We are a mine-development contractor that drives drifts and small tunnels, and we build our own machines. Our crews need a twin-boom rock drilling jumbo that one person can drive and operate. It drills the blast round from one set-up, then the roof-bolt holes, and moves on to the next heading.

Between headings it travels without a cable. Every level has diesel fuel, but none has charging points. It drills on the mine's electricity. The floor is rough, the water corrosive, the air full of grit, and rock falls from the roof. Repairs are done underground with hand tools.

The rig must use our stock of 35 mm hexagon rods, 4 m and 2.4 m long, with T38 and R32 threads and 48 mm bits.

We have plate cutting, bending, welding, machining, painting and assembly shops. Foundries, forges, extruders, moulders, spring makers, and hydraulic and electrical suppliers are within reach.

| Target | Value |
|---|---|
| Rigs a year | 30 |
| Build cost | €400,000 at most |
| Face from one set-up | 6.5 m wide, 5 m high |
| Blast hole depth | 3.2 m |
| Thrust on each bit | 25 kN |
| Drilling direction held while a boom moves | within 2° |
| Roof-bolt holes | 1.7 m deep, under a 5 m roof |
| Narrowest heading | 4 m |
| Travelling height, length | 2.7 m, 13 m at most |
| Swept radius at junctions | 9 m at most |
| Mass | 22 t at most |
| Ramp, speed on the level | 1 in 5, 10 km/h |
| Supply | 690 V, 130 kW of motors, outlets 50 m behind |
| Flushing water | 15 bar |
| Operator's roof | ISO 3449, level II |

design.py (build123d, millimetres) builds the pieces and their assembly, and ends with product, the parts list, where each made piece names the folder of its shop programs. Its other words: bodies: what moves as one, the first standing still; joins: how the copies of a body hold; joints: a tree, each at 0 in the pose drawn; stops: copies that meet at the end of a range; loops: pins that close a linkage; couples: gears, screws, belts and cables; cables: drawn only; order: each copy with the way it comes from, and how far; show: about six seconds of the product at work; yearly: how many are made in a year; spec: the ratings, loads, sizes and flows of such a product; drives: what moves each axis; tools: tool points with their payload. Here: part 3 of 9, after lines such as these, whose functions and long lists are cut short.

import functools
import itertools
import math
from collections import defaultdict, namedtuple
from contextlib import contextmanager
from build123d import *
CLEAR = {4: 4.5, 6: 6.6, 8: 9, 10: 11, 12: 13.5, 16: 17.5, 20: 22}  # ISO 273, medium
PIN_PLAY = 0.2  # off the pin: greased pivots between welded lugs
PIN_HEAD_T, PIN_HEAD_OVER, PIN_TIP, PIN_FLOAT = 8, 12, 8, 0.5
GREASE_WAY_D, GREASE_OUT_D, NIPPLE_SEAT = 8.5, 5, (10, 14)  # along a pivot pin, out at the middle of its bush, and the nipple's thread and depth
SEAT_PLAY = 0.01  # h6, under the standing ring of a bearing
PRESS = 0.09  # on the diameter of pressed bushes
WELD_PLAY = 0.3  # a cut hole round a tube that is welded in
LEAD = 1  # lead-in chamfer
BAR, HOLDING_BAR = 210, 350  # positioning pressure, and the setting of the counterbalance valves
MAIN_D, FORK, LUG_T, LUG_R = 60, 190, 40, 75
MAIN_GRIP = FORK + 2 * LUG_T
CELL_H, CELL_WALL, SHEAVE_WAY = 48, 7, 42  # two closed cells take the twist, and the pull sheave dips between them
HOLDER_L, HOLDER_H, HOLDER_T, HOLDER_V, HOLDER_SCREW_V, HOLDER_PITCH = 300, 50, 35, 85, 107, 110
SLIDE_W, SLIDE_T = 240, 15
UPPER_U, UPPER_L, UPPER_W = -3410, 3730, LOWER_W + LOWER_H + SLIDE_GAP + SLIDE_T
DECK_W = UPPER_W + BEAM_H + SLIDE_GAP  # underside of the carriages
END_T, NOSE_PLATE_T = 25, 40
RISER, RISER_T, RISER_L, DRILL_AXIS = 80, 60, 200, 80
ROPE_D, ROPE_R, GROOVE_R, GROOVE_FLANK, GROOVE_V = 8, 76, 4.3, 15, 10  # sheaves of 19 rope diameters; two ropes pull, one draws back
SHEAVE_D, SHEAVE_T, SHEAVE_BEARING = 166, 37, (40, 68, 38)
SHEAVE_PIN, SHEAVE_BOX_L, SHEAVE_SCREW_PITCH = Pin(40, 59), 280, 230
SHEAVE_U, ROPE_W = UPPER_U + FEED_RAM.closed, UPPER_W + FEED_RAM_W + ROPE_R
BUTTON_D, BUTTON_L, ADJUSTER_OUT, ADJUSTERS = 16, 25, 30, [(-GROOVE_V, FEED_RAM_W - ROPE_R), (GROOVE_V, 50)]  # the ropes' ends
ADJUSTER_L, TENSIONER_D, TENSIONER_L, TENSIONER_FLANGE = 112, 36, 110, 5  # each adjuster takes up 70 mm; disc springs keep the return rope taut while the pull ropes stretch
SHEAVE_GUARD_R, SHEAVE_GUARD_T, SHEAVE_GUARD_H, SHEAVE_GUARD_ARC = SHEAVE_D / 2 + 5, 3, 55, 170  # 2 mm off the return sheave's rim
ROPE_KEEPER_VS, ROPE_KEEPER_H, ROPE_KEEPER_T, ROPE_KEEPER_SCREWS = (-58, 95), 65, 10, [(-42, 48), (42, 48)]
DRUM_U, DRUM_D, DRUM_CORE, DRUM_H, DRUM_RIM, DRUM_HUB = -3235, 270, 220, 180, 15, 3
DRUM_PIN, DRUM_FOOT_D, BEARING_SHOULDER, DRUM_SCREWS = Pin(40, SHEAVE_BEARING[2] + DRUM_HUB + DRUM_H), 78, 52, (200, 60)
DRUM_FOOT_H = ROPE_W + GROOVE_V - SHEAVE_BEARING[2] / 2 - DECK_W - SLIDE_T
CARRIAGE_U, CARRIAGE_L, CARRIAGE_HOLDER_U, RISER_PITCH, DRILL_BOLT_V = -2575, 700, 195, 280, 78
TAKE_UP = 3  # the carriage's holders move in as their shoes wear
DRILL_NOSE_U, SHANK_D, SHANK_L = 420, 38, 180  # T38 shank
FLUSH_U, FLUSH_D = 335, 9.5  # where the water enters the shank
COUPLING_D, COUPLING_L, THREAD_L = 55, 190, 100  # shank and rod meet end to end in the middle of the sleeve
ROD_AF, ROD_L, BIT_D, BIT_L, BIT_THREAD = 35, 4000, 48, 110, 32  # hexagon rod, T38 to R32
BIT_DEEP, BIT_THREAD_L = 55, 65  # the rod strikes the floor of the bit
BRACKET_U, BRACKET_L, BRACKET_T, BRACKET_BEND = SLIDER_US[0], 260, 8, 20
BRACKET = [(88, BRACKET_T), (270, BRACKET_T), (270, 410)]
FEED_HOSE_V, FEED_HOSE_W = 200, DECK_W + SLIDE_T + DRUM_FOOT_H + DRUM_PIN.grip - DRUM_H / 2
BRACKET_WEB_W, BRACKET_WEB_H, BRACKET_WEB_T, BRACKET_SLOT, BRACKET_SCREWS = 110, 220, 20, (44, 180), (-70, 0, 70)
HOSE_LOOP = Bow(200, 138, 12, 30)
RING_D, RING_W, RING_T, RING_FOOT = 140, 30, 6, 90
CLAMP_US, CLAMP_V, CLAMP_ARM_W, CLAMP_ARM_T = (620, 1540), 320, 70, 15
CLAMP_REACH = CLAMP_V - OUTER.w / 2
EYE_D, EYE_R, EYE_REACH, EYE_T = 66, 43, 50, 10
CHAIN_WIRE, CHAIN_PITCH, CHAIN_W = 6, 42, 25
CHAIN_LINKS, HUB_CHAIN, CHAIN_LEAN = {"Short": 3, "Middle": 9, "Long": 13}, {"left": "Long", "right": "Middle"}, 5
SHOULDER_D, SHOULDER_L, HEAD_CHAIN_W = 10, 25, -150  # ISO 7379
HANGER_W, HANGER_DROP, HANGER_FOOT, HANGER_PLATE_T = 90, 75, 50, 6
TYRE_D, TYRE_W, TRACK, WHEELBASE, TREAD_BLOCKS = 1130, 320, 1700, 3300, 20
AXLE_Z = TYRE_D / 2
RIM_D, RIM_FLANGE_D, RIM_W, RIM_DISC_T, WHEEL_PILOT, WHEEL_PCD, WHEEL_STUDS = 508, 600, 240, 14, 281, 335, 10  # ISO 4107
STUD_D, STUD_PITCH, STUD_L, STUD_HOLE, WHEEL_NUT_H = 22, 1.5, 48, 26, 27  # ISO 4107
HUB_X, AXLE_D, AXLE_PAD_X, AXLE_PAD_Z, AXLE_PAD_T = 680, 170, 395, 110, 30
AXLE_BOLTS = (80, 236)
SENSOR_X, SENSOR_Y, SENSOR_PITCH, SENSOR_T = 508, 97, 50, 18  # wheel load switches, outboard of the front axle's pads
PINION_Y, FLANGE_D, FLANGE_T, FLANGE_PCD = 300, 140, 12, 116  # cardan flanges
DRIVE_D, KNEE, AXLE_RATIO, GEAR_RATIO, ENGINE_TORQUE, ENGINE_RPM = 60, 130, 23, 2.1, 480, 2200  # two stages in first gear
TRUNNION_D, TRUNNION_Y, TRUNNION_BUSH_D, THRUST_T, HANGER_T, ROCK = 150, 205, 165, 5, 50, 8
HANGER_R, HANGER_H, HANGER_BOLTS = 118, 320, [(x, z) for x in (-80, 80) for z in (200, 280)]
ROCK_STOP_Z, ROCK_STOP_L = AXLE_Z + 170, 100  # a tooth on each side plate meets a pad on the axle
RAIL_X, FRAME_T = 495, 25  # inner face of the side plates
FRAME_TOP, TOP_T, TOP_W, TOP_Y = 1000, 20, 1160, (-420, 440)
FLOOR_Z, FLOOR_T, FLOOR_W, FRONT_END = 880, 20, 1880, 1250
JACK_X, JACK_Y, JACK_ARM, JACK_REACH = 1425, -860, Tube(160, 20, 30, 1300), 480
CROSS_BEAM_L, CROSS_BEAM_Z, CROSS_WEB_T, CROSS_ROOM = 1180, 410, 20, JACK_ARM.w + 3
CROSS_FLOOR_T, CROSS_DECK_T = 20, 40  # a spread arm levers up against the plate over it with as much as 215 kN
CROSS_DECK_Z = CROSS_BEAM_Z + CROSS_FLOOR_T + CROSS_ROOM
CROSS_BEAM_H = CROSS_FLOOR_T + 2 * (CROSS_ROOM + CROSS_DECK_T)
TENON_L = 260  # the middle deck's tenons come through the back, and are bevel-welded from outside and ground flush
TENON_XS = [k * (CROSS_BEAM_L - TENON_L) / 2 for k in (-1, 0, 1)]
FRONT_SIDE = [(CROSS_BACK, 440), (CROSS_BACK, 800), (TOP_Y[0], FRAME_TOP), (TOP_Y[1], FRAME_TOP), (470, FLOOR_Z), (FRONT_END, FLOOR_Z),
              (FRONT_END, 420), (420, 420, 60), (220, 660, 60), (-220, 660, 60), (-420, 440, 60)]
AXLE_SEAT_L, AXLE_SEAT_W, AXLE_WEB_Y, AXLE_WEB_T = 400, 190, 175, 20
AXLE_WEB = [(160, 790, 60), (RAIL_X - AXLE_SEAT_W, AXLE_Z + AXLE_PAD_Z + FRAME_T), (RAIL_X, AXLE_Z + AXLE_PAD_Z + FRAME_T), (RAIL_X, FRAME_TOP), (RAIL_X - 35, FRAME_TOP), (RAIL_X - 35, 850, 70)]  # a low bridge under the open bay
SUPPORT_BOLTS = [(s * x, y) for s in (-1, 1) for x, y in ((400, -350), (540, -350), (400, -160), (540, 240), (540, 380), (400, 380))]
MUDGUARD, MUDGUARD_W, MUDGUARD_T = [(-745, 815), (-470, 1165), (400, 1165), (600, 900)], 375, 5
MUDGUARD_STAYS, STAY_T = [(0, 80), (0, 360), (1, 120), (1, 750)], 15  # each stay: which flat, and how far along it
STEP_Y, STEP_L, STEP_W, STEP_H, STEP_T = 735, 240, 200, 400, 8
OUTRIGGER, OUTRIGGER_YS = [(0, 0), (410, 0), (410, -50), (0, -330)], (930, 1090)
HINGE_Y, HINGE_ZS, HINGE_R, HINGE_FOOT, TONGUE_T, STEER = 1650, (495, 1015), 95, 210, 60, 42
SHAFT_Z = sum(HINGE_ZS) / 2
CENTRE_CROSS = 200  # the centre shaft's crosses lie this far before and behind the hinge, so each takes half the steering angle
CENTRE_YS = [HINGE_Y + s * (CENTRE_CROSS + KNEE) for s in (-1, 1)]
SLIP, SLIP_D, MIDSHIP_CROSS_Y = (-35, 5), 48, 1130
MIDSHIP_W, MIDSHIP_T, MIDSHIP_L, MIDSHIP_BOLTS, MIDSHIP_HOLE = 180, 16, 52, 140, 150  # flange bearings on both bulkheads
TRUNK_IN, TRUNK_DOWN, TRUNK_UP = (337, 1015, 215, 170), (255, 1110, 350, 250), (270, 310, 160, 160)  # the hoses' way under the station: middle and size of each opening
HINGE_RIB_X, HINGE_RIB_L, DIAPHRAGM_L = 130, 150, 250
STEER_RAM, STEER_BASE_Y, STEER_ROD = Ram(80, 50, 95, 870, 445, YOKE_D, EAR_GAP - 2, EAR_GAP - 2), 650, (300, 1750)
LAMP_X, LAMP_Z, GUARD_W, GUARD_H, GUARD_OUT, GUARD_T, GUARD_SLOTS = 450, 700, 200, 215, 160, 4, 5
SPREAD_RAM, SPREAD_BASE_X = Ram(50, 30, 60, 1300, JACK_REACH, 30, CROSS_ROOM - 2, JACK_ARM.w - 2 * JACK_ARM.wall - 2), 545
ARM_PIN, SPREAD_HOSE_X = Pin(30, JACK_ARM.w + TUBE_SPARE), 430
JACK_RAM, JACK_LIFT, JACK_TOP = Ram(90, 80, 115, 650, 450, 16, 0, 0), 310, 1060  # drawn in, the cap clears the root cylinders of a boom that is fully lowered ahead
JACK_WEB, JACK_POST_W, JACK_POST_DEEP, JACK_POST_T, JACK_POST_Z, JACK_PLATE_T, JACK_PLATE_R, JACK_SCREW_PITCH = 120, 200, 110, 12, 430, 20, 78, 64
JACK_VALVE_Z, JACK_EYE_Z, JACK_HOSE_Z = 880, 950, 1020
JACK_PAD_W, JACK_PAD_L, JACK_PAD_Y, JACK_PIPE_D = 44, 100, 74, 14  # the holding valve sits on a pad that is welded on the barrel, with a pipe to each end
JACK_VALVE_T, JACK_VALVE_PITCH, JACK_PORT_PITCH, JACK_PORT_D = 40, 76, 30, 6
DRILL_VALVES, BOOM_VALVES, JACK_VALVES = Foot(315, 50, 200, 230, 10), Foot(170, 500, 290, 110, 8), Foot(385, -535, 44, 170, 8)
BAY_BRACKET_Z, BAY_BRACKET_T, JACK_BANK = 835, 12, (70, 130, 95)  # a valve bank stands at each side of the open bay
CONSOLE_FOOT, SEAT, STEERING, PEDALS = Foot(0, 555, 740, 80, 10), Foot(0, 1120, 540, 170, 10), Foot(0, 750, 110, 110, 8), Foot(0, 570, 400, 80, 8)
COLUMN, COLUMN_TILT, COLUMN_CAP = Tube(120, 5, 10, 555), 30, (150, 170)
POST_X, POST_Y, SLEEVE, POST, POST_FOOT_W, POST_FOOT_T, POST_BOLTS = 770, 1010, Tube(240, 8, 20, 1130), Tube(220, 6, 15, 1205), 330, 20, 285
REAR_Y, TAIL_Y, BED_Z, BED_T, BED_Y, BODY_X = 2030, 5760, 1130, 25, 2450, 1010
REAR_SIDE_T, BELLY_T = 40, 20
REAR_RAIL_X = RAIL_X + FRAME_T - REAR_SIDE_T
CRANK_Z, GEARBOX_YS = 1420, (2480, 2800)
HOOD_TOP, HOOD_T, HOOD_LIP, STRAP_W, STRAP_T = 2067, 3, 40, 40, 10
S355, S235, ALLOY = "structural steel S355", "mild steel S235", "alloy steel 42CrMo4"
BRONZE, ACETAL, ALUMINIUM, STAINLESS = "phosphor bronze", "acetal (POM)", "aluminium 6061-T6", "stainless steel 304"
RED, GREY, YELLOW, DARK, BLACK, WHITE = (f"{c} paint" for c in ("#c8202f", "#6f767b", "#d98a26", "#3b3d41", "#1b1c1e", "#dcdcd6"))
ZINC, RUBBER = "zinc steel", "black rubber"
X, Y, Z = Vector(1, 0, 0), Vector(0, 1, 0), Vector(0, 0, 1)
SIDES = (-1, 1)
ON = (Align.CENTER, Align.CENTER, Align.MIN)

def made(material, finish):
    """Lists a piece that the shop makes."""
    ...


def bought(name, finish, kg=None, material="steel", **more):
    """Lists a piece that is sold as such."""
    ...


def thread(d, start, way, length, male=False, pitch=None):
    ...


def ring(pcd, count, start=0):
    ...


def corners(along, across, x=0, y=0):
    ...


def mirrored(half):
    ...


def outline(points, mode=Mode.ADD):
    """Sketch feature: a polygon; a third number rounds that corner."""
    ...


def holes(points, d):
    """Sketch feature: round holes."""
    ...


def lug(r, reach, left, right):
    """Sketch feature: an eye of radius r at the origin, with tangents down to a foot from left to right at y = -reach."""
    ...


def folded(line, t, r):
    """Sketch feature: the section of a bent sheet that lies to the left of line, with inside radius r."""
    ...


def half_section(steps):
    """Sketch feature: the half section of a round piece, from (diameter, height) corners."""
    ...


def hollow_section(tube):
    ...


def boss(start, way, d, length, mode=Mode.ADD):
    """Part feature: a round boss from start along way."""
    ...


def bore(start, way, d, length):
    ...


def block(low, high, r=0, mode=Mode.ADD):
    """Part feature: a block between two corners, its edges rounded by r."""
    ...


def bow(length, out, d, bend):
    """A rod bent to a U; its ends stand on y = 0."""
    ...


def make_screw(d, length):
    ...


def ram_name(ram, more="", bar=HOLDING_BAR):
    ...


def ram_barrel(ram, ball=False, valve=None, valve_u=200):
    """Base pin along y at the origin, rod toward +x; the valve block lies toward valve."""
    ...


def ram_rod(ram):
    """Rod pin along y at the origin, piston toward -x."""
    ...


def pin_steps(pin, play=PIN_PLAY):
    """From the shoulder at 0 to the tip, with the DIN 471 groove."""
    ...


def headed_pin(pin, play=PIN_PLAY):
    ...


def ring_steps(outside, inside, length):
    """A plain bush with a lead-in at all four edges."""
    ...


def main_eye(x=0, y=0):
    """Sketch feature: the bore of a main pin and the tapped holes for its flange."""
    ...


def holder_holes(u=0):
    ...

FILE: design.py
def rope_groove():
    """Where a groove's round floor runs into its flank, and where the flank ends: (radius, off the groove's middle)."""
    flank = math.radians(GROOVE_FLANK)
    low = (ROPE_R - ROPE_D / 2 + GROOVE_R * (1 - math.sin(flank)), GROOVE_R * math.cos(flank))
    return low, (SHEAVE_D / 2, low[1] + (SHEAVE_D / 2 - low[0]) * math.tan(flank))


def sheave_blank():
    with BuildPart() as blank:
        with BuildSketch(Plane.XZ):
            half_section(ring_steps(SHEAVE_D, SHEAVE_BEARING[1] - 0.03, SHEAVE_T))  # N7
        revolve(axis=Axis.Z)
    return blank.part


@made(ALLOY, "blackened steel")
def make_rope_sheave():
    low, rim = rope_groove()
    with BuildPart() as sheave:
        add(sheave_blank())
        with BuildSketch(Plane.XZ):
            for z in (SHEAVE_T / 2 + s * GROOVE_V for s in SIDES):
                with BuildLine():
                    Polyline((low[0], z - low[1]), (rim[0], z - rim[1]), (rim[0], z + rim[1]), (low[0], z + low[1]))
                    ThreePointArc((low[0], z + low[1]), (ROPE_R - ROPE_D / 2, z), (low[0], z - low[1]))
                make_face()
        revolve(axis=Axis.Z, mode=Mode.SUBTRACT)
    return sheave.part


SHEAVE_BEARING_NAME = "sealed sheave roller bearing NNF 5008, 40 x 68 x 38, 86 kN dynamic, 116 kN static"


def race(play):
    wide = SHEAVE_BEARING[2]
    return [(BEARING_SHOULDER + play, 4 - play), (62 + play, 4 - play), (62 + play, wide - 4 + play), (BEARING_SHOULDER + play, wide - 4 + play)]


@bought(SHEAVE_BEARING_NAME, "steel")
def make_sheave_bearing_inner():
    d, _, wide = SHEAVE_BEARING
    with BuildPart() as part:
        with BuildSketch(Plane.XZ):
            half_section([(d, 0), (BEARING_SHOULDER, 0), *race(0), (BEARING_SHOULDER, wide), (d, wide)])
        revolve(axis=Axis.Z)
    return part.part


@bought(SHEAVE_BEARING_NAME, "steel")
def make_sheave_bearing_outer():
    _, d, wide = SHEAVE_BEARING
    low, high, play = (wide - SHEAVE_T) / 2, (wide + SHEAVE_T) / 2, 0.08
    with BuildPart() as part:
        with BuildSketch(Plane.XZ):
            half_section([(d, low), (BEARING_SHOULDER + play, low), *race(play), (BEARING_SHOULDER + play, high), (d, high)])
        revolve(axis=Axis.Z)
    return part.part


@made(ALLOY, "blackened steel")
def make_sheave_pin():
    return headed_pin(SHEAVE_PIN, SEAT_PLAY)


@made(S355, ZINC)
def make_sheave_slide():
    with BuildPart() as slide:
        with BuildSketch():
            RectangleRounded(HOLDER_L, SLIDE_W + 10, 10)
            RectangleRounded(SHEAVE_D + 6, SHEAVE_WAY, 4, mode=Mode.SUBTRACT)
            holes(holder_holes() + [(s * SHEAVE_SCREW_PITCH / 2, 0) for s in SIDES], CLEAR[12])
        extrude(amount=SLIDE_T)
    return slide.part


@made(S355, ZINC)
def make_drum_carriage():
    with BuildPart() as carriage:
        with BuildSketch():
            RectangleRounded(HOLDER_L, SLIDE_W + 10, 10)
            holes(holder_holes() + corners(*DRUM_SCREWS), CLEAR[12])
        extrude(amount=SLIDE_T)
    return carriage.part


@made(S355, ZINC)
def make_drum_stud():
    seat, wide = DRUM_PIN.d - SEAT_PLAY, SHEAVE_BEARING[2]
    with BuildPart() as stud:
        with BuildSketch(Plane.XZ):
            half_section([(0, -DRUM_FOOT_H), (DRUM_FOOT_D, -DRUM_FOOT_H), (DRUM_FOOT_D, -DRUM_HUB), (BEARING_SHOULDER, -DRUM_HUB), (BEARING_SHOULDER, 0),
                          (seat, 0), (seat, wide - LEAD), (DRUM_PIN.d - PIN_PLAY, wide), *pin_steps(DRUM_PIN)[1:]])
        revolve(axis=Axis.Z)
    return stud.part


@made(ACETAL, "black plastic")
def make_hose_drum():
    with BuildPart() as drum:
        with BuildSketch(Plane.XZ):
            half_section([(DRUM_PIN.d, -DRUM_HUB), (BEARING_SHOULDER, -DRUM_HUB), (BEARING_SHOULDER, 0), (DRUM_D, 0), (DRUM_D, DRUM_RIM), (DRUM_CORE, DRUM_RIM),
                          (DRUM_CORE, DRUM_H - DRUM_RIM), (DRUM_D, DRUM_H - DRUM_RIM), (DRUM_D, DRUM_H), (DRUM_PIN.d, DRUM_H)])
        revolve(axis=Axis.Z)
    return drum.part


@made(S355, ZINC)
def make_drill_carriage():
    with BuildPart() as carriage:
        with BuildSketch():
            RectangleRounded(CARRIAGE_L, SLIDE_W + 10, 10)
            with Locations(*[(u, v - math.copysign(TAKE_UP / 2, v)) for s in SIDES for u, v in holder_holes(s * CARRIAGE_HOLDER_U)]):
                SlotCenterToCenter(TAKE_UP, CLEAR[12], rotation=90, mode=Mode.SUBTRACT)
        extrude(amount=SLIDE_T)
    return carriage.part


@bought("ribbed hexagon flange screw M12 x 45, class 10.9", ZINC, threads=[thread(12, (0, 0, 0), -Z, 45, True)])
def make_carriage_screw():
    with BuildPart() as screw:
        add(make_screw(12, 45))
        boss((0, 0, 0), Z, 24, 2)
    return screw.part


ROPE_VS, ROPE_OVER_DECK = (-GROOVE_V, GROOVE_V, ROPE_R), ROPE_W - DECK_W - SLIDE_T  # on the carriage: both pull ropes, and the return rope
BUTTON_U = (RISER_PITCH - RISER_T) / 2 - ROPE_KEEPER_T
ROPE_ANCHORS = [*[(UPPER_U - END_T - ADJUSTER_OUT, v, UPPER_W + w) for v, w in ADJUSTERS], (UPPER_U + UPPER_L + END_T + ADJUSTER_OUT, -ROPE_R, ROPE_W)]


@made(S355, ZINC)
def make_drill_riser():
    with BuildPart() as riser:
        Box(RISER_T, RISER_L - 10, RISER, align=ON)
        for s in SIDES:
            bore((0, s * DRILL_BOLT_V, RISER), -Z, 16, 36)
        for v, w in ROPE_KEEPER_SCREWS:
            bore((-RISER_T / 2, v, w), X, 8, 22)
        for v in (-ROPE_R, *ROPE_VS):  # the ropes' buttons pass
            bore((-RISER, v, ROPE_OVER_DECK), X, BUTTON_D + 1, 2 * RISER)
    return riser.part


@made(S355, ZINC)
def make_rope_keeper():
    left, right = ROPE_KEEPER_VS
    with BuildPart() as part:
        with BuildSketch():
            outline([(left, 8, 3), (right, 8, 3), (right, ROPE_KEEPER_H, 6), (left, ROPE_KEEPER_H, 6)])
            with Locations(*[(v, 0) for v in ROPE_VS]):
                SlotCenterToCenter(2 * ROPE_OVER_DECK, ROPE_D + 1, rotation=90, mode=Mode.SUBTRACT)
            holes(ROPE_KEEPER_SCREWS, CLEAR[8])
        extrude(amount=ROPE_KEEPER_T)
    return part.part


@bought("swaged button on compacted wire rope 8 mm, 65 kN", "steel")
def make_rope_button():
    with BuildPart() as button:
        with BuildSketch(Plane.XZ):
            half_section(ring_steps(BUTTON_D, ROPE_D, BUTTON_L))
        revolve(axis=Axis.Z)
    return button.part


@bought("hollow rope adjuster M20 with locking patch, captive behind the rope's button", ZINC, threads=[thread(20, (0, 0, 0), -Z, ADJUSTER_L, True)])
def make_rope_adjuster():
    with BuildPart() as adjuster:
        with BuildSketch():
            RegularPolygon(11, 6, major_radius=False)
        extrude(amount=12)
        boss((0, 0, 0), -Z, 20, ADJUSTER_L)
        boss((0, 0, 12), Z, BUTTON_D, BUTTON_L)
        bore((0, 0, 12), -Z, ROPE_D + 1, ADJUSTER_L + 12)
    return adjuster.part


@bought("rope tensioner: flanged cartridge of disc springs with a slotted washer for the button, 25 mm travel, on its stop at 3 kN", ZINC)
def make_rope_tensioner():  # the rope keeper's screws hold it
    (left, right), rope = ROPE_KEEPER_VS, (ROPE_R, ROPE_OVER_DECK, 0)
    with BuildPart() as cartridge:
        with BuildSketch():
            outline([(left, 8, 3), (right, 8, 3), (right, ROPE_KEEPER_H, 6), (left, ROPE_KEEPER_H, 6)])
            holes(ROPE_KEEPER_SCREWS, CLEAR[8])
        extrude(amount=TENSIONER_FLANGE)
        boss(rope, Z, TENSIONER_D, TENSIONER_L)
        bore(rope, Z, BUTTON_D + 1, TENSIONER_L - ROPE_KEEPER_T)
        bore(rope, Z, ROPE_D + 1, TENSIONER_L)
    return cartridge.part

@made(S235, ZINC)
def make_sheave_guard():
    with BuildPart() as guard:
        with BuildSketch(Plane.XZ):
            with Locations((SHEAVE_GUARD_R, 0)):
                Rectangle(SHEAVE_GUARD_T, SHEAVE_GUARD_H, align=(Align.MAX, Align.MIN))
        revolve(axis=Axis.Z, revolution_arc=SHEAVE_GUARD_ARC)
    return guard.part


DRILL = "hydraulic rock drill, 21 kW, 67 Hz, with rotation motor 557 N m at 290 rpm, T38 shank"


@bought(DRILL, "#a39c90 paint", 194)
def make_rock_drill_housing():
    with BuildPart() as housing:
        block((-250, -58, 20 - DRILL_AXIS), (130, 58, 75), 14)  # percussion cylinder
        block((-115, -90, 5 - DRILL_AXIS), (105, 90, 72), 14)  # its valve chest
        block((110, -58, 20 - DRILL_AXIS), (235, 58, 80), 14)
        block((165, -88, 5 - DRILL_AXIS), (235, 88, 78), 14)  # damper
        block((215, -95, -100), (310, 95, 87), 28)  # gear housing
        with BuildSketch():
            outline([(300, 0), (300, 72), (360, 68), (375, 50), (DRILL_NOSE_U, 46), (DRILL_NOSE_U, 0)])  # flushing head
        revolve(axis=Axis.X)
        block((-290, -85, -95), (-230, 85, 80), 18)  # back head
        block((-300, -110, -92), (-250, 110, 66), 6)  # hose manifold
        boss((-400, 0, 10), X, 115, 115)  # rotation motor
        for s in SIDES:
            boss((-20, s * 50, 5), Y * s, 140, 48)  # accumulators
            boss((-20, s * 95, 5), Y * s, 40, 10)
            boss((-300, s * 42, 72), X, 22, 620)  # side bolts
            block((s * RISER_PITCH / 2 - 30, -RISER_L / 2, -DRILL_AXIS), (s * RISER_PITCH / 2 + 30, RISER_L / 2, 25 - DRILL_AXIS))
        for u, v in corners(RISER_PITCH, 2 * DRILL_BOLT_V):
            bore((u, v, -DRILL_AXIS), Z, CLEAR[16], 25)
        bore((240, 0, 0), X, SHANK_D + 7.1, DRILL_NOSE_U)
        bore((240, 0, 0), X, 60.1, 60.2)
        bore((FLUSH_U - 12, 0, 0), X, 70, 24)  # water chamber
    return housing.part


@bought(DRILL, "blackened steel", 6, threads=[thread(SHANK_D, (DRILL_NOSE_U + SHANK_L, 0, 0), -X, THREAD_L, True, 15.6)])
def make_rock_drill_shank():
    with BuildPart() as shank:
        boss((240.1, 0, 0), X, 60, 60)
        boss((260, 0, 0), X, SHANK_D + 7, DRILL_NOSE_U + SHANK_L - THREAD_L - 260)
        boss((DRILL_NOSE_U, 0, 0), X, SHANK_D, SHANK_L)
        bore((FLUSH_U - 10, 0, 0), X, FLUSH_D, DRILL_NOSE_U)
        bore((FLUSH_U, 0, -SHANK_D), Z, 12, 2 * SHANK_D)
    return shank.part


@bought("coupling sleeve T38", "blackened steel", threads=[thread(SHANK_D, (0, 0, 0), X, COUPLING_L, pitch=15.6)])
def make_rod_coupling():  # the drill string's threads are left-hand rope threads
    with BuildPart() as coupling:
        boss((0, 0, 0), X, COUPLING_D, COUPLING_L)
        chamfer(coupling.edges().filter_by(GeomType.CIRCLE), 3)
        bore((0, 0, 0), X, SHANK_D, COUPLING_L)
    return coupling.part


@bought("drifter rod T38-H35-R32 x 4000", "blackened steel", threads=[thread(SHANK_D, (0, 0, 0), X, THREAD_L, True, 15.6), thread(BIT_THREAD, (ROD_L, 0, 0), -X, BIT_THREAD_L, True, 12.7)])
def make_drill_rod():
    with BuildPart() as rod:
        with BuildSketch(Plane.YZ.offset(THREAD_L)):
            RegularPolygon(ROD_AF / 2, 6, major_radius=False)
        extrude(amount=ROD_L - THREAD_L - BIT_THREAD_L)
        boss((0, 0, 0), X, SHANK_D, THREAD_L)
        boss((ROD_L, 0, 0), -X, BIT_THREAD, BIT_THREAD_L)
        bore((0, 0, 0), X, FLUSH_D, ROD_L)  # flushing hole
    return rod.part


@bought("carbide button bit R32, 48 mm", "#b5654a paint", threads=[thread(BIT_THREAD, (0, 0, 0), X, BIT_DEEP, pitch=12.7)])
def make_button_bit():
    with BuildPart() as bit:
        with BuildSketch():
            outline([(0, 0), (0, BIT_D / 2 - 3), (BIT_L - 35, BIT_D / 2 - 3), (BIT_L - 12, BIT_D / 2), (BIT_L - 4, BIT_D / 2 - 5), (BIT_L - 4, 0)])
        revolve(axis=Axis.X)
        for v, w in ring(24, 5):
            boss((BIT_L - 6, v, w), X, 9, 6)
        bore((0, 0, 0), X, BIT_THREAD, BIT_DEEP)
        bore((0, 0, 0), X, 7, BIT_L)
    return bit.part


@made(S235, RED)
def make_hose_bracket():
    with BuildPart() as bracket:
        with BuildSketch(Plane.YZ):
            folded(BRACKET[::-1], BRACKET_T, BRACKET_BEND)
        extrude(amount=BRACKET_L / 2, both=True)
        for u, v in holder_holes()[3:]:
            bore((u, v, BRACKET_T), -Z, CLEAR[12], BRACKET_T)
        for w in BRACKET_SCREWS:
            bore((0, BRACKET[1][0], FEED_HOSE_W - UPPER_W + w), Y, CLEAR[8], BRACKET_T)
    return bracket.part


@made(S235, RED)
def make_bracket_web():
    with BuildPart() as web:
        with BuildSketch():
            RectangleRounded(BRACKET_WEB_W, BRACKET_WEB_H, 4, align=(Align.MAX, Align.CENTER))
            with Locations((FEED_HOSE_V - BRACKET[1][0], 0)):
                RectangleRounded(*BRACKET_SLOT, 15, mode=Mode.SUBTRACT)
        extrude(amount=BRACKET_WEB_T)
        for w in BRACKET_SCREWS:
            bore((0, w, BRACKET_WEB_T / 2), -X, 8, 20)
    return web.part


@made(S235, RED)
def make_hose_loop():
    return bow(*HOSE_LOOP)


# ================================================================ what carries the hoses


@bought("rubber-lined hose bundle clamp 140, with M10 boss", BLACK, threads=[thread(10, (0, 0, 0), Z, 15)])
def make_hose_ring():
    with BuildPart() as part:
        boss((-RING_W / 2, 0, RING_FOOT), X, RING_D + 2 * RING_T, RING_W)
        boss((0, 0, 0), Z, 22, RING_FOOT)
        block((-RING_W / 2 + 2, -RING_D / 2 - 25, RING_FOOT - 6), (RING_W / 2 - 2, RING_D / 2 + 25, RING_FOOT + 6))  # where its halves meet
        bore((-RING_W, 0, RING_FOOT), X, RING_D, 2 * RING_W)
        bore((0, 0, 0), Z, 10, 15)
    return part.part


@made(S235, RED)
def make_clamp_arm():
    with BuildPart() as arm:
        with BuildSketch():
            lug(CLAMP_ARM_W / 2 - 5, CLAMP_REACH, -CLAMP_ARM_W / 2, CLAMP_ARM_W / 2)
            holes([(0, 0)], CLEAR[10])
        extrude(amount=CLAMP_ARM_T)
    return arm.part


@made(S235, RED)
def make_hose_eye():
    with BuildPart() as eye:
        with BuildSketch():
            lug(EYE_R, EYE_REACH, -EYE_R / 2, EYE_R / 2)
            holes([(0, 0)], EYE_D)
        extrude(amount=EYE_T)
    return eye.part


@bought("shoulder screw 10 x 25, M8 thread", ZINC, threads=[thread(8, (0, 0, 0), -Z, 13, True)])
def make_chain_screw():
    with BuildPart() as screw:
        with BuildSketch(Plane.XZ):
            half_section([(0, -13), (8, -13), (8, 0), (SHOULDER_D, 0), (SHOULDER_D, SHOULDER_L), (16, SHOULDER_L), (16, SHOULDER_L + 7), (0, SHOULDER_L + 7)])
        revolve(axis=Axis.Z)
    return screw.part


def chain_drop(links):
    """Between the screws at a chain's ends."""
    return links * (CHAIN_PITCH - 0.05) - SHOULDER_D


def hose_chain(links):
    """Hangs along -z from a screw whose axis is y."""
    with BuildPart() as link:
        with BuildLine(Plane.XZ) as middle:
            r, side = (CHAIN_W - CHAIN_WIRE) / 2, (CHAIN_PITCH - CHAIN_W) / 2 + CHAIN_WIRE
            for s in SIDES:
                Line((s * r, -s * side), (s * r, s * side))
                ThreePointArc((s * r, s * side), (0, s * (side + r)), (-s * r, s * side))
        with BuildSketch(Plane(middle.wire() @ 0, z_dir=middle.wire() % 0)):
            Circle(CHAIN_WIRE / 2)
        sweep(path=middle.wire())
    return Part([Pos(0, 0, -chain_drop(k + 0.5) - SHOULDER_D / 2) * Rot(0, 0, 90 * k) * link.part.solid() for k in range(links)])


@bought(f"long-link chain 6 mm, {CHAIN_LINKS['Short']} links", ZINC)
def make_short_chain():
    return hose_chain(CHAIN_LINKS["Short"])


@bought(f"long-link chain 6 mm, {CHAIN_LINKS['Middle']} links", ZINC)
def make_middle_chain():
    return hose_chain(CHAIN_LINKS["Middle"])


@bought(f"long-link chain 6 mm, {CHAIN_LINKS['Long']} links", ZINC)
def make_long_chain():
    return hose_chain(CHAIN_LINKS["Long"])


@made(S235, RED)
def make_hose_hanger():
    with BuildPart() as hanger:
        with BuildSketch(Plane.YZ):
            folded([(HANGER_FOOT, -HANGER_DROP), (0, -HANGER_DROP), (0, 18)], HANGER_PLATE_T, HANGER_PLATE_T)
        extrude(amount=HANGER_W / 2, both=True)
        with BuildSketch(Plane.XZ):
            for s in SIDES:
                outline([(s * HANGER_W / 2, 25 - HANGER_DROP), (s * HANGER_W / 2, 18), (s * 10, 18)])
        extrude(amount=HANGER_PLATE_T, mode=Mode.SUBTRACT)
        bore((0, 0, 0), -Y, CLEAR[12], HANGER_PLATE_T)
        bore((0, HANGER_FOOT - 20, -HANGER_DROP), -Z, CLEAR[10], HANGER_PLATE_T)
    return hanger.part


@bought("ISO4032 M12", ZINC)
def make_hanger_nut():
    with BuildPart() as nut:
        with BuildSketch():
            RegularPolygon(9, 6, major_radius=False)
            holes([(0, 0)], 12)
        extrude(amount=10.8)
    return nut.part


# ================================================================ running gear


def foot_holes(foot, side=1):
    return corners(foot.across, foot.along, side * foot.x, foot.y)


def sole(foot, t=12, rails=False):
    """Part feature: the foot of a bought unit, a slab or two rails, with its four holes."""
    edge = 4 * foot.d
    with BuildSketch() as plan:
        with GridLocations(foot.across, 0, 1 + rails, 1):
            RectangleRounded(edge if rails else foot.across + edge, foot.along + edge, foot.d)
        holes(corners(foot.across, foot.along), CLEAR[foot.d])
    extrude(plan.sketch, amount=t)


def flange_holes(y):
    return [(x, y, z) for x, z in ring(FLANGE_PCD, 4, 45)]


def cardan_flange(y, way, tapped=False):
    """Part feature: a flange whose face lies at y, and whose metal lies toward way."""
    t = 2 * FLANGE_T if tapped else FLANGE_T
    boss((0, y, 0), way, FLANGE_D, t)
    for p in flange_holes(y):
        bore(p, way, 10 if tapped else CLEAR[10], t - 2 * tapped)


def flange_threads(y, way):
    return [thread(10, p, way, 2 * FLANGE_T - 2) for p in flange_holes(y)]


def axle_housing():
    """Along x, pinion toward +y."""
    with BuildPart() as axle:
        with BuildSketch():
            outline(mirrored([(HUB_X - 60, 0), (HUB_X - 60, 80.05), (HUB_X - 30, 80.05), (HUB_X - 30, 65.05), (HUB_X, 65.05), (HUB_X, 170), (580, 170), (550, AXLE_D / 2),
                              (240, AXLE_D / 2), (110, 185, 60)]))
        revolve(axis=Axis.X)
        boss((0, 0, 0), Y, 230, TRUNNION_Y - THRUST_T - PIN_FLOAT)
        boss((0, 0, 0), Y, 90, PINION_Y - 2 * FLANGE_T - 1)
    return axle.part


def axle_bores():
    bore((-HUB_X, 0, 0), X, DRIVE_D - 4, 2 * HUB_X)
    bore((0, -DRIVE_D, 0), Y, DRIVE_D + 0.1, 2 * PINION_Y)


AXLE = "planetary drive axle with spring-applied wet disc brakes, 15 kN m a wheel"


SENSOR_SCREWS = [s * SENSOR_X + k * SENSOR_PITCH / 2 for s in SIDES for k in SIDES]


@bought(AXLE, DARK, 430, "cast iron", threads=[thread(8, (x, SENSOR_Y, 0), -Y, 16) for x in SENSOR_SCREWS])
def make_front_axle():
    with BuildPart() as axle:
        add(axle_housing())
        for s in SIDES:
            block((s * AXLE_PAD_X - 70, -150, AXLE_PAD_Z - AXLE_PAD_T), (s * AXLE_PAD_X + 70, 150, AXLE_PAD_Z))
            block((s * AXLE_PAD_X - 70, -80, 0), (s * AXLE_PAD_X + 70, 80, AXLE_PAD_Z))
            block((s * SENSOR_X - 38, 0, -18), (s * SENSOR_X + 38, SENSOR_Y, 18))
            for x, y in corners(*AXLE_BOLTS, s * AXLE_PAD_X):
                bore((x, y, AXLE_PAD_Z), -Z, CLEAR[20], AXLE_PAD_T)
        for x in SENSOR_SCREWS:
            bore((x, SENSOR_Y, 0), -Y, 8, 16)
        axle_bores()
    return axle.part


@bought("bolt-on shear strain sensor with limit switch output, 24 V 2 A, IP69K", "stainless steel", 0.2)
def make_wheel_load_switch():
    with BuildPart() as sensor:
        with BuildSketch():
            RectangleRounded(SENSOR_PITCH + 22, 28, 5)
            holes([(s * SENSOR_PITCH / 2, 0) for s in SIDES], CLEAR[8])
        extrude(amount=SENSOR_T)
    return sensor.part


@bought(AXLE, DARK, 440, "cast iron")
def make_rear_axle():
    with BuildPart() as axle:
        add(axle_housing())
        boss((0, 0, 0), -Y, 230, TRUNNION_Y - THRUST_T - PIN_FLOAT)
        boss((0, -TRUNNION_Y - HANGER_T, 0), Y, TRUNNION_D - PIN_PLAY, 2 * (TRUNNION_Y + HANGER_T))
        for s in SIDES:  # stop pads
            with Locations(Rot(0, s * ROCK, 0) * Pos(s * (REAR_RAIL_X + REAR_SIDE_T / 2), 0, ROCK_STOP_Z - AXLE_Z)):
                Box(REAR_SIDE_T + 20, ROCK_STOP_L, 70, align=(Align.CENTER, Align.CENTER, Align.MAX))
        axle_bores()
    return axle.part


@bought(AXLE, "steel", threads=flange_threads(PINION_Y, -Y))
def make_axle_pinion():
    with BuildPart() as pinion:
        boss((0, 0.1 - DRIVE_D, 0), Y, DRIVE_D, PINION_Y + DRIVE_D - 0.1)
        cardan_flange(PINION_Y, -Y, tapped=True)
    return pinion.part


WHEEL_FACE = TRACK / 2 - HUB_X


@bought(AXLE, DARK, 120, "cast iron", threads=[thread(STUD_D, (x, y, WHEEL_FACE), Z, STUD_L, True, STUD_PITCH) for x, y in ring(WHEEL_PCD, WHEEL_STUDS)])
def make_wheel_hub():
    with BuildPart() as hub:
        with BuildSketch(Plane.XZ):
            half_section([(0, DRIVE_D / 2 + 1 - HUB_X), (DRIVE_D - 5, DRIVE_D / 2 + 1 - HUB_X), (DRIVE_D - 5, -59.9),
                          (160, -59.9), (160, -30.1), (130, -30.1), (130, 1), (300, 1), (300, WHEEL_FACE - 25), (390, WHEEL_FACE - 25), (390, WHEEL_FACE),
                          (WHEEL_PILOT - 0.2, WHEEL_FACE), (WHEEL_PILOT - 0.2, WHEEL_FACE + 25), (260, WHEEL_FACE + 35), (250, WHEEL_FACE + 125), (220, WHEEL_FACE + 140), (0, WHEEL_FACE + 140)])
        revolve(axis=Axis.Z)
        for x, y in ring(WHEEL_PCD, WHEEL_STUDS):
            boss((x, y, WHEEL_FACE), Z, STUD_D, STUD_L)
    return hub.part


WHEEL = "wheel 8.5-20 with mining tyre 12.00-20, 24 ply"


@bought(WHEEL, "#9a9ea1 paint")
def make_wheel_rim():
    with BuildPart() as rim:
        with BuildSketch(Plane.XZ):
            half, lip = RIM_W / 2, RIM_W / 2 + 22
            half_section([(WHEEL_PILOT, 0), (RIM_D - 16, 0), (RIM_D - 16, -lip), (RIM_FLANGE_D, -lip), (RIM_FLANGE_D, 8 - lip), (RIM_D, -half), (RIM_D, half), (RIM_FLANGE_D, lip - 8),
                          (RIM_FLANGE_D, lip + 4), (RIM_D + 30, lip - 8), (RIM_D + 20, lip + 4), (RIM_D - 16, lip + 4), (RIM_D - 16, RIM_DISC_T), (WHEEL_PILOT, RIM_DISC_T)])
        revolve(axis=Axis.Z)
        for x, y in ring(WHEEL_PCD, WHEEL_STUDS):
            bore((x, y, 0), Z, STUD_HOLE, RIM_DISC_T)
    return rim.part


@bought(WHEEL, "#26272a rubber", 95, "rubber NR")
def make_tyre():
    with BuildPart() as tyre:
        r, half = TYRE_D / 2, TYRE_W / 2
        with BuildSketch(Plane.ZX):
            outline(mirrored([(RIM_W / 2 - 28, RIM_D / 2), (RIM_W / 2, RIM_D / 2), (RIM_W / 2 + 14, RIM_FLANGE_D / 2), (half + 4, 400, 200), (half - 8, r, 28)]) +
                    mirrored([(half - 22, 400), (half - 40, r - 55)])[::-1])
        revolve(axis=Axis.Z)
        for s in SIDES:
            with BuildSketch(Plane.XY.offset(s * 35)):
                with PolarLocations(r, TREAD_BLOCKS, 90 / TREAD_BLOCKS * s):
                    Rectangle(50, 42)
            extrude(amount=s * half, mode=Mode.SUBTRACT)
    return tyre.part


@bought("wheel nut M22 x 1.5 with captive thrust washer, DIN 74361 H, class 10", ZINC, threads=[thread(STUD_D, (0, 0, 0), Z, WHEEL_NUT_H, pitch=STUD_PITCH)])
def make_wheel_nut():
    with BuildPart() as nut:
        with BuildSketch():
            RegularPolygon(16, 6, major_radius=False)
        extrude(amount=WHEEL_NUT_H)
        boss((0, 0, 0), Z, 46, 8)
        bore((0, 0, 0), Z, STUD_D, WHEEL_NUT_H)
    return nut.part


HANGER_GREASE = X.rotate(Axis.Z, 20)  # way of the grease hole through hanger and bush


@made(S355, GREY)
def make_axle_hanger():
    with BuildPart() as hanger:
        with BuildSketch():
            lug(HANGER_R, HANGER_H, -HANGER_R, HANGER_R)
            holes([(0, 0)], TRUNNION_BUSH_D)
            holes([(x, -z) for x, z in HANGER_BOLTS], 20)
        extrude(amount=HANGER_T)
        bore((0, 0, HANGER_T / 2), HANGER_GREASE, 10, HANGER_R)
    return hanger.part


@made(BRONZE, "bronze")
def make_trunnion_bush():
    with BuildPart() as bush:
        with BuildSketch(Plane.XZ):
            seat, flange = TRUNNION_BUSH_D + 1.5 * PRESS, TRUNNION_BUSH_D + 25
            half_section([(TRUNNION_D, LEAD - THRUST_T), (TRUNNION_D + 2 * LEAD, -THRUST_T), (flange, -THRUST_T), (flange, 0), (seat, 0), *ring_steps(seat, TRUNNION_D, HANGER_T)[3:7]])
        revolve(axis=Axis.Z)
        bore((0, 0, HANGER_T / 2), X, GREASE_WAY_D, TRUNNION_BUSH_D)
    return bush.part


FRONT_CARDAN = "cardan shaft with two crosses, midship flange bearing and cross-serrated flanges, 5 kN m"
CENTRE_CARDAN = "short cardan shaft with two crosses, 40 mm slip spline and cross-serrated flanges, 5 kN m"
MIDDLE_CARDAN = "coupling shaft with one cross, midship flange bearing and cross-serrated flanges, 5 kN m"
GEAR_COUPLING = "double crowned gear coupling with floating spindle, 1.5 deg a mesh, 3 mm end float, 5 kN m"
FRONT_SHAFT = Vector(0, MIDSHIP_CROSS_Y - PINION_Y - KNEE, SHAFT_Z - AXLE_Z)


def cardan_yoke(y, way, ears):
    """Part feature: a fork round a cross at y, with its back toward way and its pin along ears."""
    with BuildPart() as yoke:
        boss((0, 0, -60), Z, 44, 120)
        block((0, -22, -60), (85, 22, 60))
        block((-22, -22, -44), (65, 22, 44), mode=Mode.SUBTRACT)
        bore((0, 0, -60), Z, 26.1, 120)
    add(Plane((0, y, 0), x_dir=way, z_dir=ears) * yoke.part)


def cardan_cross():
    with BuildPart() as cross:
        Box(40, 32, 40)
        for way in (X, Z):
            boss(way * -60, way, 26, 120)
            boss(way * -43.9, way, 30, 87.8)
    return cross.part


def flange_yoke():
    with BuildPart() as yoke:
        cardan_flange(0, Y)
        boss((0, 0, 0), Y, 64, KNEE - 80)
        cardan_yoke(KNEE, -Y, Z)
    return yoke.part


def midship_bearing():
    """Its flange lies on a bulkhead's face at y = 0, and its hub reaches through."""
    with BuildPart() as housing:
        with BuildSketch(Plane.XZ):
            RectangleRounded(MIDSHIP_W, MIDSHIP_W, 20)
            holes(corners(MIDSHIP_BOLTS, MIDSHIP_BOLTS), CLEAR[12])
        extrude(amount=MIDSHIP_T)
        boss((0, -MIDSHIP_T, 0), Y, MIDSHIP_HOLE - 10, MIDSHIP_L)
        bore((0, -MIDSHIP_T, 0), Y, DRIVE_D + 0.1, MIDSHIP_L)
        bore((0, -0.1, 0), Y, 110.1, 22.2)
    return housing.part


def midship_ring(y):
    """Part feature: the bearing's ring on a shaft."""
    boss((0, y, 0), Y, 110, 22)


@bought(FRONT_CARDAN, "steel")
def make_cardan_cross():
    return cardan_cross()


@bought(FRONT_CARDAN, BLACK)
def make_flange_yoke():
    return flange_yoke()


@bought(FRONT_CARDAN, BLACK)
def make_front_shaft():
    with BuildPart() as shaft:
        boss((0, 80, 0), Y, DRIVE_D, FRONT_SHAFT.length - 160)
        cardan_yoke(0, Y, X)
        cardan_yoke(FRONT_SHAFT.length, -Y, X)
    return shaft.part


@bought(FRONT_CARDAN, BLACK, threads=flange_threads(CENTRE_YS[0] - FRONT_END, -Y))
def make_midship_shaft():
    with BuildPart() as shaft:
        cross, end = MIDSHIP_CROSS_Y - FRONT_END, CENTRE_YS[0] - FRONT_END
        boss((0, cross + 80, 0), Y, DRIVE_D, end - cross - 80)
        cardan_yoke(cross, Y, Z)
        midship_ring(0)
        cardan_flange(end, -Y, tapped=True)
    return shaft.part


@bought(FRONT_CARDAN, DARK)
def make_front_midship_housing():
    return midship_bearing()


@bought(CENTRE_CARDAN, "steel")
def make_centre_cross():
    return cardan_cross()


@bought(CENTRE_CARDAN, BLACK)
def make_centre_yoke():
    return flange_yoke()


SLIP_TIP, SLIP_HEAD = 130, 20  # the spline's end behind the front cross, and the head that keeps it in


@bought(CENTRE_CARDAN, BLACK)
def make_slip_sleeve():
    with BuildPart() as sleeve:
        boss((0, 80, 0), Y, 76, 2 * CENTRE_CROSS + SLIP[0] - 170)
        cardan_yoke(0, Y, X)
        with BuildSketch(Plane.XZ.offset(-SLIP_TIP)):  # the spline
            RegularPolygon(SLIP_D / 2 + 0.05, 6, major_radius=False)
        extrude(amount=-CENTRE_CROSS, mode=Mode.SUBTRACT)
        bore((0, SLIP_TIP + SLIP[0], 0), Y, DRIVE_D + 0.1, SLIP_HEAD + SLIP[1] - SLIP[0])
    return sleeve.part


@bought(CENTRE_CARDAN, BLACK)
def make_slip_shaft():
    with BuildPart() as shaft:
        with BuildSketch(Plane.XZ.offset(-SLIP_TIP)):
            RegularPolygon(SLIP_D / 2, 6, major_radius=False)
        extrude(amount=SLIP_TIP + 80 - 2 * CENTRE_CROSS)
        boss((0, SLIP_TIP, 0), Y, DRIVE_D, SLIP_HEAD)
        cardan_yoke(2 * CENTRE_CROSS, -Y, X)
    return shaft.part


@bought(MIDDLE_CARDAN, BLACK, threads=flange_threads(CENTRE_YS[1] - REAR_Y, Y))
def make_middle_shaft():
    with BuildPart() as shaft:
        start, end = CENTRE_YS[1] - REAR_Y, GEARBOX_YS[0] - REAR_Y
        boss((0, start, 0), Y, DRIVE_D, end - KNEE - 80 - start)
        cardan_flange(start, Y, tapped=True)
        midship_ring(0)
        cardan_yoke(end - KNEE, -Y, X)
        for way in (X, Z):  # this cross runs straight and only takes up errors of line
            boss(Y * (end - KNEE) - way * 50, way, 30, 100)
        add(Pos(0, end, 0) * Rot(0, 0, 180) * flange_yoke())
    return shaft.part


@bought(MIDDLE_CARDAN, DARK)
def make_rear_midship_housing():
    return midship_bearing()


REAR_SHAFT_L, MESH_Y, MESH_D, MESH_L = WHEELBASE - PINION_Y - GEARBOX_YS[1], 16, 72, 28


@bought(GEAR_COUPLING, BLACK)
def make_coupling_sleeve():
    with BuildPart() as sleeve:
        cardan_flange(0, Y)
        boss((0, 0, 0), Y, MESH_D + 14, MESH_Y + MESH_L + 8)
        bore((0, MESH_Y - 0.1, 0), Y, MESH_D + 0.1, MESH_L + 0.2)
        bore((0, MESH_Y, 0), Y, DRIVE_D + 2, 2 * MESH_L)
    return sleeve.part


@bought(GEAR_COUPLING, "steel")
def make_rear_shaft():  # on the axle's rocking axis
    with BuildPart() as shaft:
        boss((0, MESH_Y, 0), Y, DRIVE_D, REAR_SHAFT_L - 2 * MESH_Y)
        for y in (MESH_Y, REAR_SHAFT_L - MESH_Y - MESH_L):  # its crowned teeth
            boss((0, y, 0), Y, MESH_D, MESH_L)
    return shaft.part


# ================================================================ front frame


MIDSHIP_SCREWS = corners(MIDSHIP_BOLTS, MIDSHIP_BOLTS, 0, SHAFT_Z)


def midship_seat():
    """Sketch feature: the holes for a midship bearing."""
    holes([(0, SHAFT_Z)], MIDSHIP_HOLE)
    holes(MIDSHIP_SCREWS, 12)


def trunk_ways(x, y, wide, long):
    """Sketch feature: an opening for each side's hoses."""
    with Locations(*[(s * x, y) for s in SIDES]):
        RectangleRounded(wide, long, 45, mode=Mode.SUBTRACT)


@made(S355, GREY)
def make_front_side():
    with BuildPart() as part:
        with BuildSketch():
            outline(FRONT_SIDE)
            holes([(POST_Y, FLOOR_Z - 62)], 70)  # way to the roof posts
        extrude(amount=FRAME_T)
    return part.part


@made(S355, GREY)
def make_front_top():
    with BuildPart() as top:
        with BuildSketch():
            outline(mirrored([(TOP_W / 2, TOP_Y[0] - 10, 10), (TOP_W / 2, TOP_Y[1], 10)]))
            holes(SUPPORT_BOLTS, 20)
            trunk_ways(*TRUNK_UP)
        extrude(amount=TOP_T)
    return top.part


AXLE_SEAT_Z = AXLE_Z + AXLE_PAD_Z


@made(S355, GREY)
def make_axle_seat():
    with BuildPart() as seat:
        with BuildSketch():
            Rectangle(AXLE_SEAT_W, AXLE_SEAT_L, align=(Align.MAX, Align.CENTER))
            holes(corners(*AXLE_BOLTS, AXLE_PAD_X - RAIL_X), 20)
        extrude(amount=FRAME_T)
    return seat.part


@made(S355, GREY)
def make_axle_web():
    with BuildPart() as web:
        with BuildSketch():
            outline(mirrored(AXLE_WEB))
        extrude(amount=AXLE_WEB_T)
    return web.part


@made(S235, GREY)
def make_bay_bracket():
    with BuildPart() as bracket:
        with BuildSketch():
            tip, root, half = -JACK_BANK[0] / 2 - 5, RAIL_X - JACK_VALVES.x, JACK_VALVES.along / 2 + 20
            outline([(tip, -half, 15), (root, -half), (root, half), (tip, half, 15)])
            holes(corners(JACK_VALVES.across, JACK_VALVES.along), JACK_VALVES.d)
        extrude(amount=BAY_BRACKET_T)
    return bracket.part


@made(S355, GREY)
def make_front_bulkhead():
    with BuildPart() as bulkhead:
        with BuildSketch():
            outline(mirrored([(RAIL_X + FRAME_T + 15, 345, 20), (RAIL_X + FRAME_T + 15, 930, 30), (RAIL_X, 1170, 30)]))
            midship_seat()
            trunk_ways(*TRUNK_IN)
            with Locations(*[(s * 325, SHAFT_Z) for s in SIDES]):
                RectangleRounded(220, 140, 40, mode=Mode.SUBTRACT)
        extrude(amount=FRAME_T)
    return bulkhead.part


@made(S355, GREY)
def make_hinge_lug():
    with BuildPart() as part:
        with BuildSketch():
            lug(HINGE_R, HINGE_Y - FRONT_END - FRAME_T, -HINGE_FOOT, HINGE_FOOT)
            main_eye()
        extrude(amount=LUG_T)
    return part.part


@made(S355, GREY)
def make_hinge_rib():
    with BuildPart() as rib:
        with BuildSketch():
            Rectangle(HINGE_RIB_L, HINGE_ZS[1] - HINGE_ZS[0] - MAIN_GRIP, align=(Align.MIN, Align.CENTER))
        extrude(amount=FRAME_T)
    return rib.part


@made(S355, GREY)
def make_lug_spacer():
    with BuildPart() as spacer:
        with BuildSketch():
            Rectangle(HINGE_RIB_L, FORK, align=(Align.MIN, Align.CENTER))
        extrude(amount=FRAME_T)
    return spacer.part


@made(S355, GREY)
def make_front_diaphragm():
    with BuildPart() as diaphragm:
        with BuildSketch():
            Rectangle(2 * RAIL_X, DIAPHRAGM_L, align=(Align.CENTER, Align.MAX))
        extrude(amount=FRAME_T)
    return diaphragm.part


@made(S355, GREY)
def make_floor_plate():
    with BuildPart() as plate:
        with BuildSketch():
            outline(mirrored([(560, 475, 10), (560, 615, 20), (FLOOR_W / 2, 615, 20), (FLOOR_W / 2, 1190, 20), (560, FRONT_END)]))
            holes([p for s in SIDES for p in corners(POST_BOLTS, POST_BOLTS, s * POST_X, POST_Y)], 16)
            holes(foot_holes(CONSOLE_FOOT), 10)
            holes(foot_holes(PEDALS), PEDALS.d)
            holes([(s * POST_X, POST_Y) for s in SIDES], 170)  # ways for hoses and leads
            trunk_ways(*TRUNK_DOWN)
            for foot, long in ((STEERING, COLUMN.w - 2 * COLUMN.wall), (PEDALS, 40)):
                with Locations(foot[:2]):
                    RectangleRounded(COLUMN.w - 2 * COLUMN.wall, long, COLUMN.r, mode=Mode.SUBTRACT)
        extrude(amount=FLOOR_T)
    return plate.part


@made(S355, GREY)
def make_outrigger():
    with BuildPart() as outrigger:
        with BuildSketch():
            outline(OUTRIGGER)
        extrude(amount=FLOOR_T)
    return outrigger.part


@made(S235, GREY)
def make_step_cheek():
    with BuildPart() as cheek:
        with BuildSketch():
            outline([(-STEP_W, 0), (-20, 0), (70, 20 - STEP_H, 10), (70, -STEP_H - 10, 10), (70 - STEP_W, -STEP_H - 10, 10)])
        extrude(amount=STEP_T)
    return cheek.part


@made(S235, GREY)
def make_step_tread():
    with BuildPart() as tread:
        with BuildSketch():
            Rectangle(STEP_W - 30, STEP_L - 2 * STEP_T)
            with GridLocations(50, 50, 3, 4):
                Circle(12, mode=Mode.SUBTRACT)
        extrude(amount=STEP_T)
    return tread.part


def stay_seat(flat, along):
    """Under the middle of a mudguard, with z out through the sheet."""
    start, end = (Vector(0, *p) for p in MUDGUARD[flat:flat + 2])
    way = (end - start).normalized()
    return Plane(start + way * along, x_dir=X, z_dir=X.cross(way))


@made(S235, GREY)
def make_mudguard():
    with BuildPart() as mudguard:
        with BuildSketch(Plane.YZ):
            folded(MUDGUARD, MUDGUARD_T, 2 * MUDGUARD_T)
        extrude(amount=MUDGUARD_W / 2, both=True)
    return mudguard.part


@made(S235, GREY)
def make_mudguard_stay():
    with BuildPart() as stay:
        with BuildSketch():
            Rectangle(MUDGUARD_W, STRAP_W)
        extrude(amount=STAY_T)
    return stay.part


@made(S235, GREY)
def make_mudguard_cheek():
    with BuildPart() as cheek:
        with BuildSketch():
            outline([(y, z + MUDGUARD_T) for y, z in MUDGUARD] + [(MUDGUARD[1][0], 900)])
        extrude(amount=MUDGUARD_T)
    return cheek.part


def arm_z(side):
    """The left jack arm runs above the right one."""
    return CROSS_DECK_Z + CROSS_DECK_T / 2 - side * (CROSS_ROOM + CROSS_DECK_T) / 2


def cross_beam_web():
    with Locations((0, CROSS_BEAM_Z + CROSS_BEAM_H / 2)):
        RectangleRounded(CROSS_BEAM_L, CROSS_BEAM_H, 6)
    holes([(-s * SPREAD_BASE_X, arm_z(s)) for s in SIDES], SPREAD_RAM.pin)

@made(S355, GREY)
def make_cross_beam_back():
    with BuildPart() as back:
        with BuildSketch():
            cross_beam_web()
            holes([(-s * SPREAD_HOSE_X, arm_z(s)) for s in SIDES], 60)
            with Locations(*[(x, CROSS_DECK_Z + CROSS_DECK_T / 2) for x in TENON_XS]):
                Rectangle(TENON_L + 2, CROSS_DECK_T + WELD_PLAY, mode=Mode.SUBTRACT)
        extrude(amount=CROSS_WEB_T)
    return back.part


@made(S355, GREY)
def make_cross_beam_face():
    with BuildPart() as part:
        with BuildSketch():
            cross_beam_web()
            holes([(s * LAMP_X, LAMP_Z) for s in SIDES], 10)
        extrude(amount=CROSS_WEB_T)
    return part.part


@made(S355, GREY)
def make_cross_beam_deck():
    with BuildPart() as deck:
        with BuildSketch():
            Rectangle(CROSS_BEAM_L, CROSS_ROOM)
            with Locations(*[(x, (CROSS_ROOM + CROSS_WEB_T) / 2) for x in TENON_XS]):
                Rectangle(TENON_L, CROSS_WEB_T)
        extrude(amount=CROSS_DECK_T)
    return deck.part


@made(S355, GREY)
def make_cross_beam_floor():
    with BuildPart() as floor:
        with BuildSketch():
            Rectangle(CROSS_BEAM_L, CROSS_ROOM)
        extrude(amount=CROSS_FLOOR_T)
    return floor.part


@made(S355, GREY)
def make_cross_beam_top():
    with BuildPart() as top:
        with BuildSketch():
            Rectangle(CROSS_BEAM_L, CROSS_ROOM)
        extrude(amount=CROSS_DECK_T)
    return top.part


@made(S235, "#a9adb0 paint")
def make_lamp_guard():
    with BuildPart() as guard:
        with BuildSketch(Plane.YZ):
            folded(mirrored([(GUARD_H / 2, 0), (GUARD_H / 2, GUARD_OUT)]), GUARD_T, 1.5 * GUARD_T)
        extrude(amount=GUARD_W / 2, both=True)
        with BuildSketch(Plane.XY.offset(GUARD_OUT)):
            with GridLocations(34, 0, GUARD_SLOTS, 1):
                RectangleRounded(20, GUARD_H - 60, 4)
        extrude(amount=-GUARD_T, mode=Mode.SUBTRACT)
    return guard.part


@bought(ram_name(STEER_RAM), BLACK)
def make_steering_cylinder_barrel():
    return ram_barrel(STEER_RAM)


@bought(ram_name(STEER_RAM), "chrome")
def make_steering_cylinder_rod():
    return ram_rod(STEER_RAM)


# ================================================================ jacks

SPREAD_ROD_X = SPREAD_RAM.closed + JACK_REACH - SPREAD_BASE_X


@made(S355, GREY)
def make_jack_arm():
    with BuildPart() as arm:
        with BuildSketch():
            hollow_section(JACK_ARM)
        extrude(amount=JACK_ARM.length)
        bore((-JACK_ARM.w, 0, JACK_X - JACK_WEB - SPREAD_ROD_X), X, SPREAD_RAM.pin, 2 * JACK_ARM.w)
    return arm.part


@made(ALLOY, ZINC)
def make_arm_pin():
    return headed_pin(ARM_PIN)


@bought(ram_name(SPREAD_RAM), BLACK)
def make_spreading_cylinder_barrel():
    return ram_barrel(SPREAD_RAM)


@bought(ram_name(SPREAD_RAM), "chrome")
def make_spreading_cylinder_rod():
    return ram_rod(SPREAD_RAM)


@made(S355, GREY)
def make_jack_post():
    with BuildPart() as post:
        with BuildSketch(Plane.YZ):
            folded(mirrored([(-JACK_POST_W / 2, JACK_POST_DEEP), (-JACK_POST_W / 2, 0)]), JACK_POST_T, 2 * JACK_POST_T)
        extrude(amount=(JACK_TOP - JACK_POST_Z) / 2, both=True)
        bore((JACK_HOSE_Z - (JACK_TOP + JACK_POST_Z) / 2, 0, 0), Z, 56, JACK_POST_T)
    return post.part


def jack_plate(half, reach):
    outline(mirrored([(half, -JACK_WEB, 10), (half, 0, 40), (50, reach, 40)]))


@made(S355, GREY)
def make_jack_collar():
    with BuildPart() as collar:
        with BuildSketch():
            jack_plate(JACK_POST_W / 2 + 5, JACK_PAD_Y + JACK_PLATE_T)
            holes([(0, 0)], JACK_RAM.tube + 0.5)
            RectangleRounded(JACK_PAD_W + 4, JACK_PAD_Y + 2, 3, align=(Align.CENTER, Align.MIN), mode=Mode.SUBTRACT)  # the valve pad passes
        extrude(amount=JACK_PLATE_T)
    return collar.part


@made(S355, GREY)
def make_jack_cap():
    with BuildPart() as cap:
        with BuildSketch():
            jack_plate((JACK_POST_W - JACK_POST_T) / 2, JACK_PLATE_R)
            holes([(s * JACK_SCREW_PITCH / 2, 0) for s in SIDES], CLEAR[16])
        extrude(amount=JACK_PLATE_T)
    return cap.part


JACK_NAME = f"hydraulic jack cylinder {JACK_RAM.bore}/{JACK_RAM.rod} x {JACK_RAM.stroke}, {HOLDING_BAR} bar, with welded valve pad and pipes"
JACK_PAD_Z = JACK_VALVE_Z - JACK_TOP
JACK_VALVE_SCREWS = [(s * 13, s * JACK_VALVE_PITCH / 2) for s in SIDES]


@bought(JACK_NAME, BLACK, threads=[*(thread(8, (x, JACK_PAD_Y, JACK_PAD_Z - z), -Y, 14) for x, z in JACK_VALVE_SCREWS), *(thread(16, (s * JACK_SCREW_PITCH / 2, 0, 0), -Z, 28) for s in SIDES)])
def make_jack_barrel():
    with BuildPart() as barrel:
        with BuildSketch(Plane.XZ):
            floor, gland = -40 - 50 - JACK_RAM.stroke, -JACK_RAM.closed
            half_section([(0, 0), (JACK_RAM.tube, 0), (JACK_RAM.tube, gland), (JACK_RAM.rod + 0.1, gland), (JACK_RAM.rod + 0.1, floor), (JACK_RAM.bore, floor), (JACK_RAM.bore, -40), (0, -40)])
        revolve(axis=Axis.Z)
        for s in SIDES:
            bore((s * JACK_SCREW_PITCH / 2, 0, 0), -Z, 16, 28)
        block((-JACK_PAD_W / 2, JACK_RAM.bore / 2 + 5, JACK_PAD_Z - JACK_PAD_L / 2), (JACK_PAD_W / 2, JACK_PAD_Y, JACK_PAD_Z + JACK_PAD_L / 2))
        for x, z in JACK_VALVE_SCREWS:
            bore((x, JACK_PAD_Y, JACK_PAD_Z - z), -Y, 8, 14)
        pipe_y = (JACK_RAM.tube + JACK_PIPE_D) / 2 - 2
        for s, end in zip(SIDES, (floor + JACK_PORT_D, -40 - JACK_PORT_D)):
            port = JACK_PAD_Z + s * JACK_PORT_PITCH / 2
            boss((0, pipe_y, port), Z * s, JACK_PIPE_D, abs(end - port) + 12)
            bore((0, pipe_y, port - s * 5), Z * s, JACK_PORT_D + 2, abs(end - port) + 10)
            bore((0, pipe_y, port), Y, JACK_PORT_D, JACK_PAD_Y)
            bore((0, 0, end), Y, JACK_PORT_D, pipe_y)
    return barrel.part


@bought(f"double pilot check valve with thermal relief, flange mounted on O-rings, {HOLDING_BAR} bar", ZINC)
def make_holding_valve():
    with BuildPart() as valve:
        with BuildSketch():
            Rectangle(60, JACK_PAD_L)
            holes(JACK_VALVE_SCREWS, CLEAR[8])
        extrude(amount=JACK_VALVE_T)
        boss((0, 0, JACK_VALVE_T), Z, 27, 6)
        for s in SIDES:
            bore((0, s * JACK_PORT_PITCH / 2, 0), Z, JACK_PORT_D, JACK_VALVE_T / 2)
    return valve.part


@made(S235, GREY)
def make_post_eye():
    with BuildPart() as eye:
        with BuildSketch():
            lug(EYE_R - 8, EYE_REACH - 8, -EYE_R / 2, EYE_R / 2)
            holes([(0, 0)], EYE_D - 16)
        extrude(amount=EYE_T)
    return eye.part
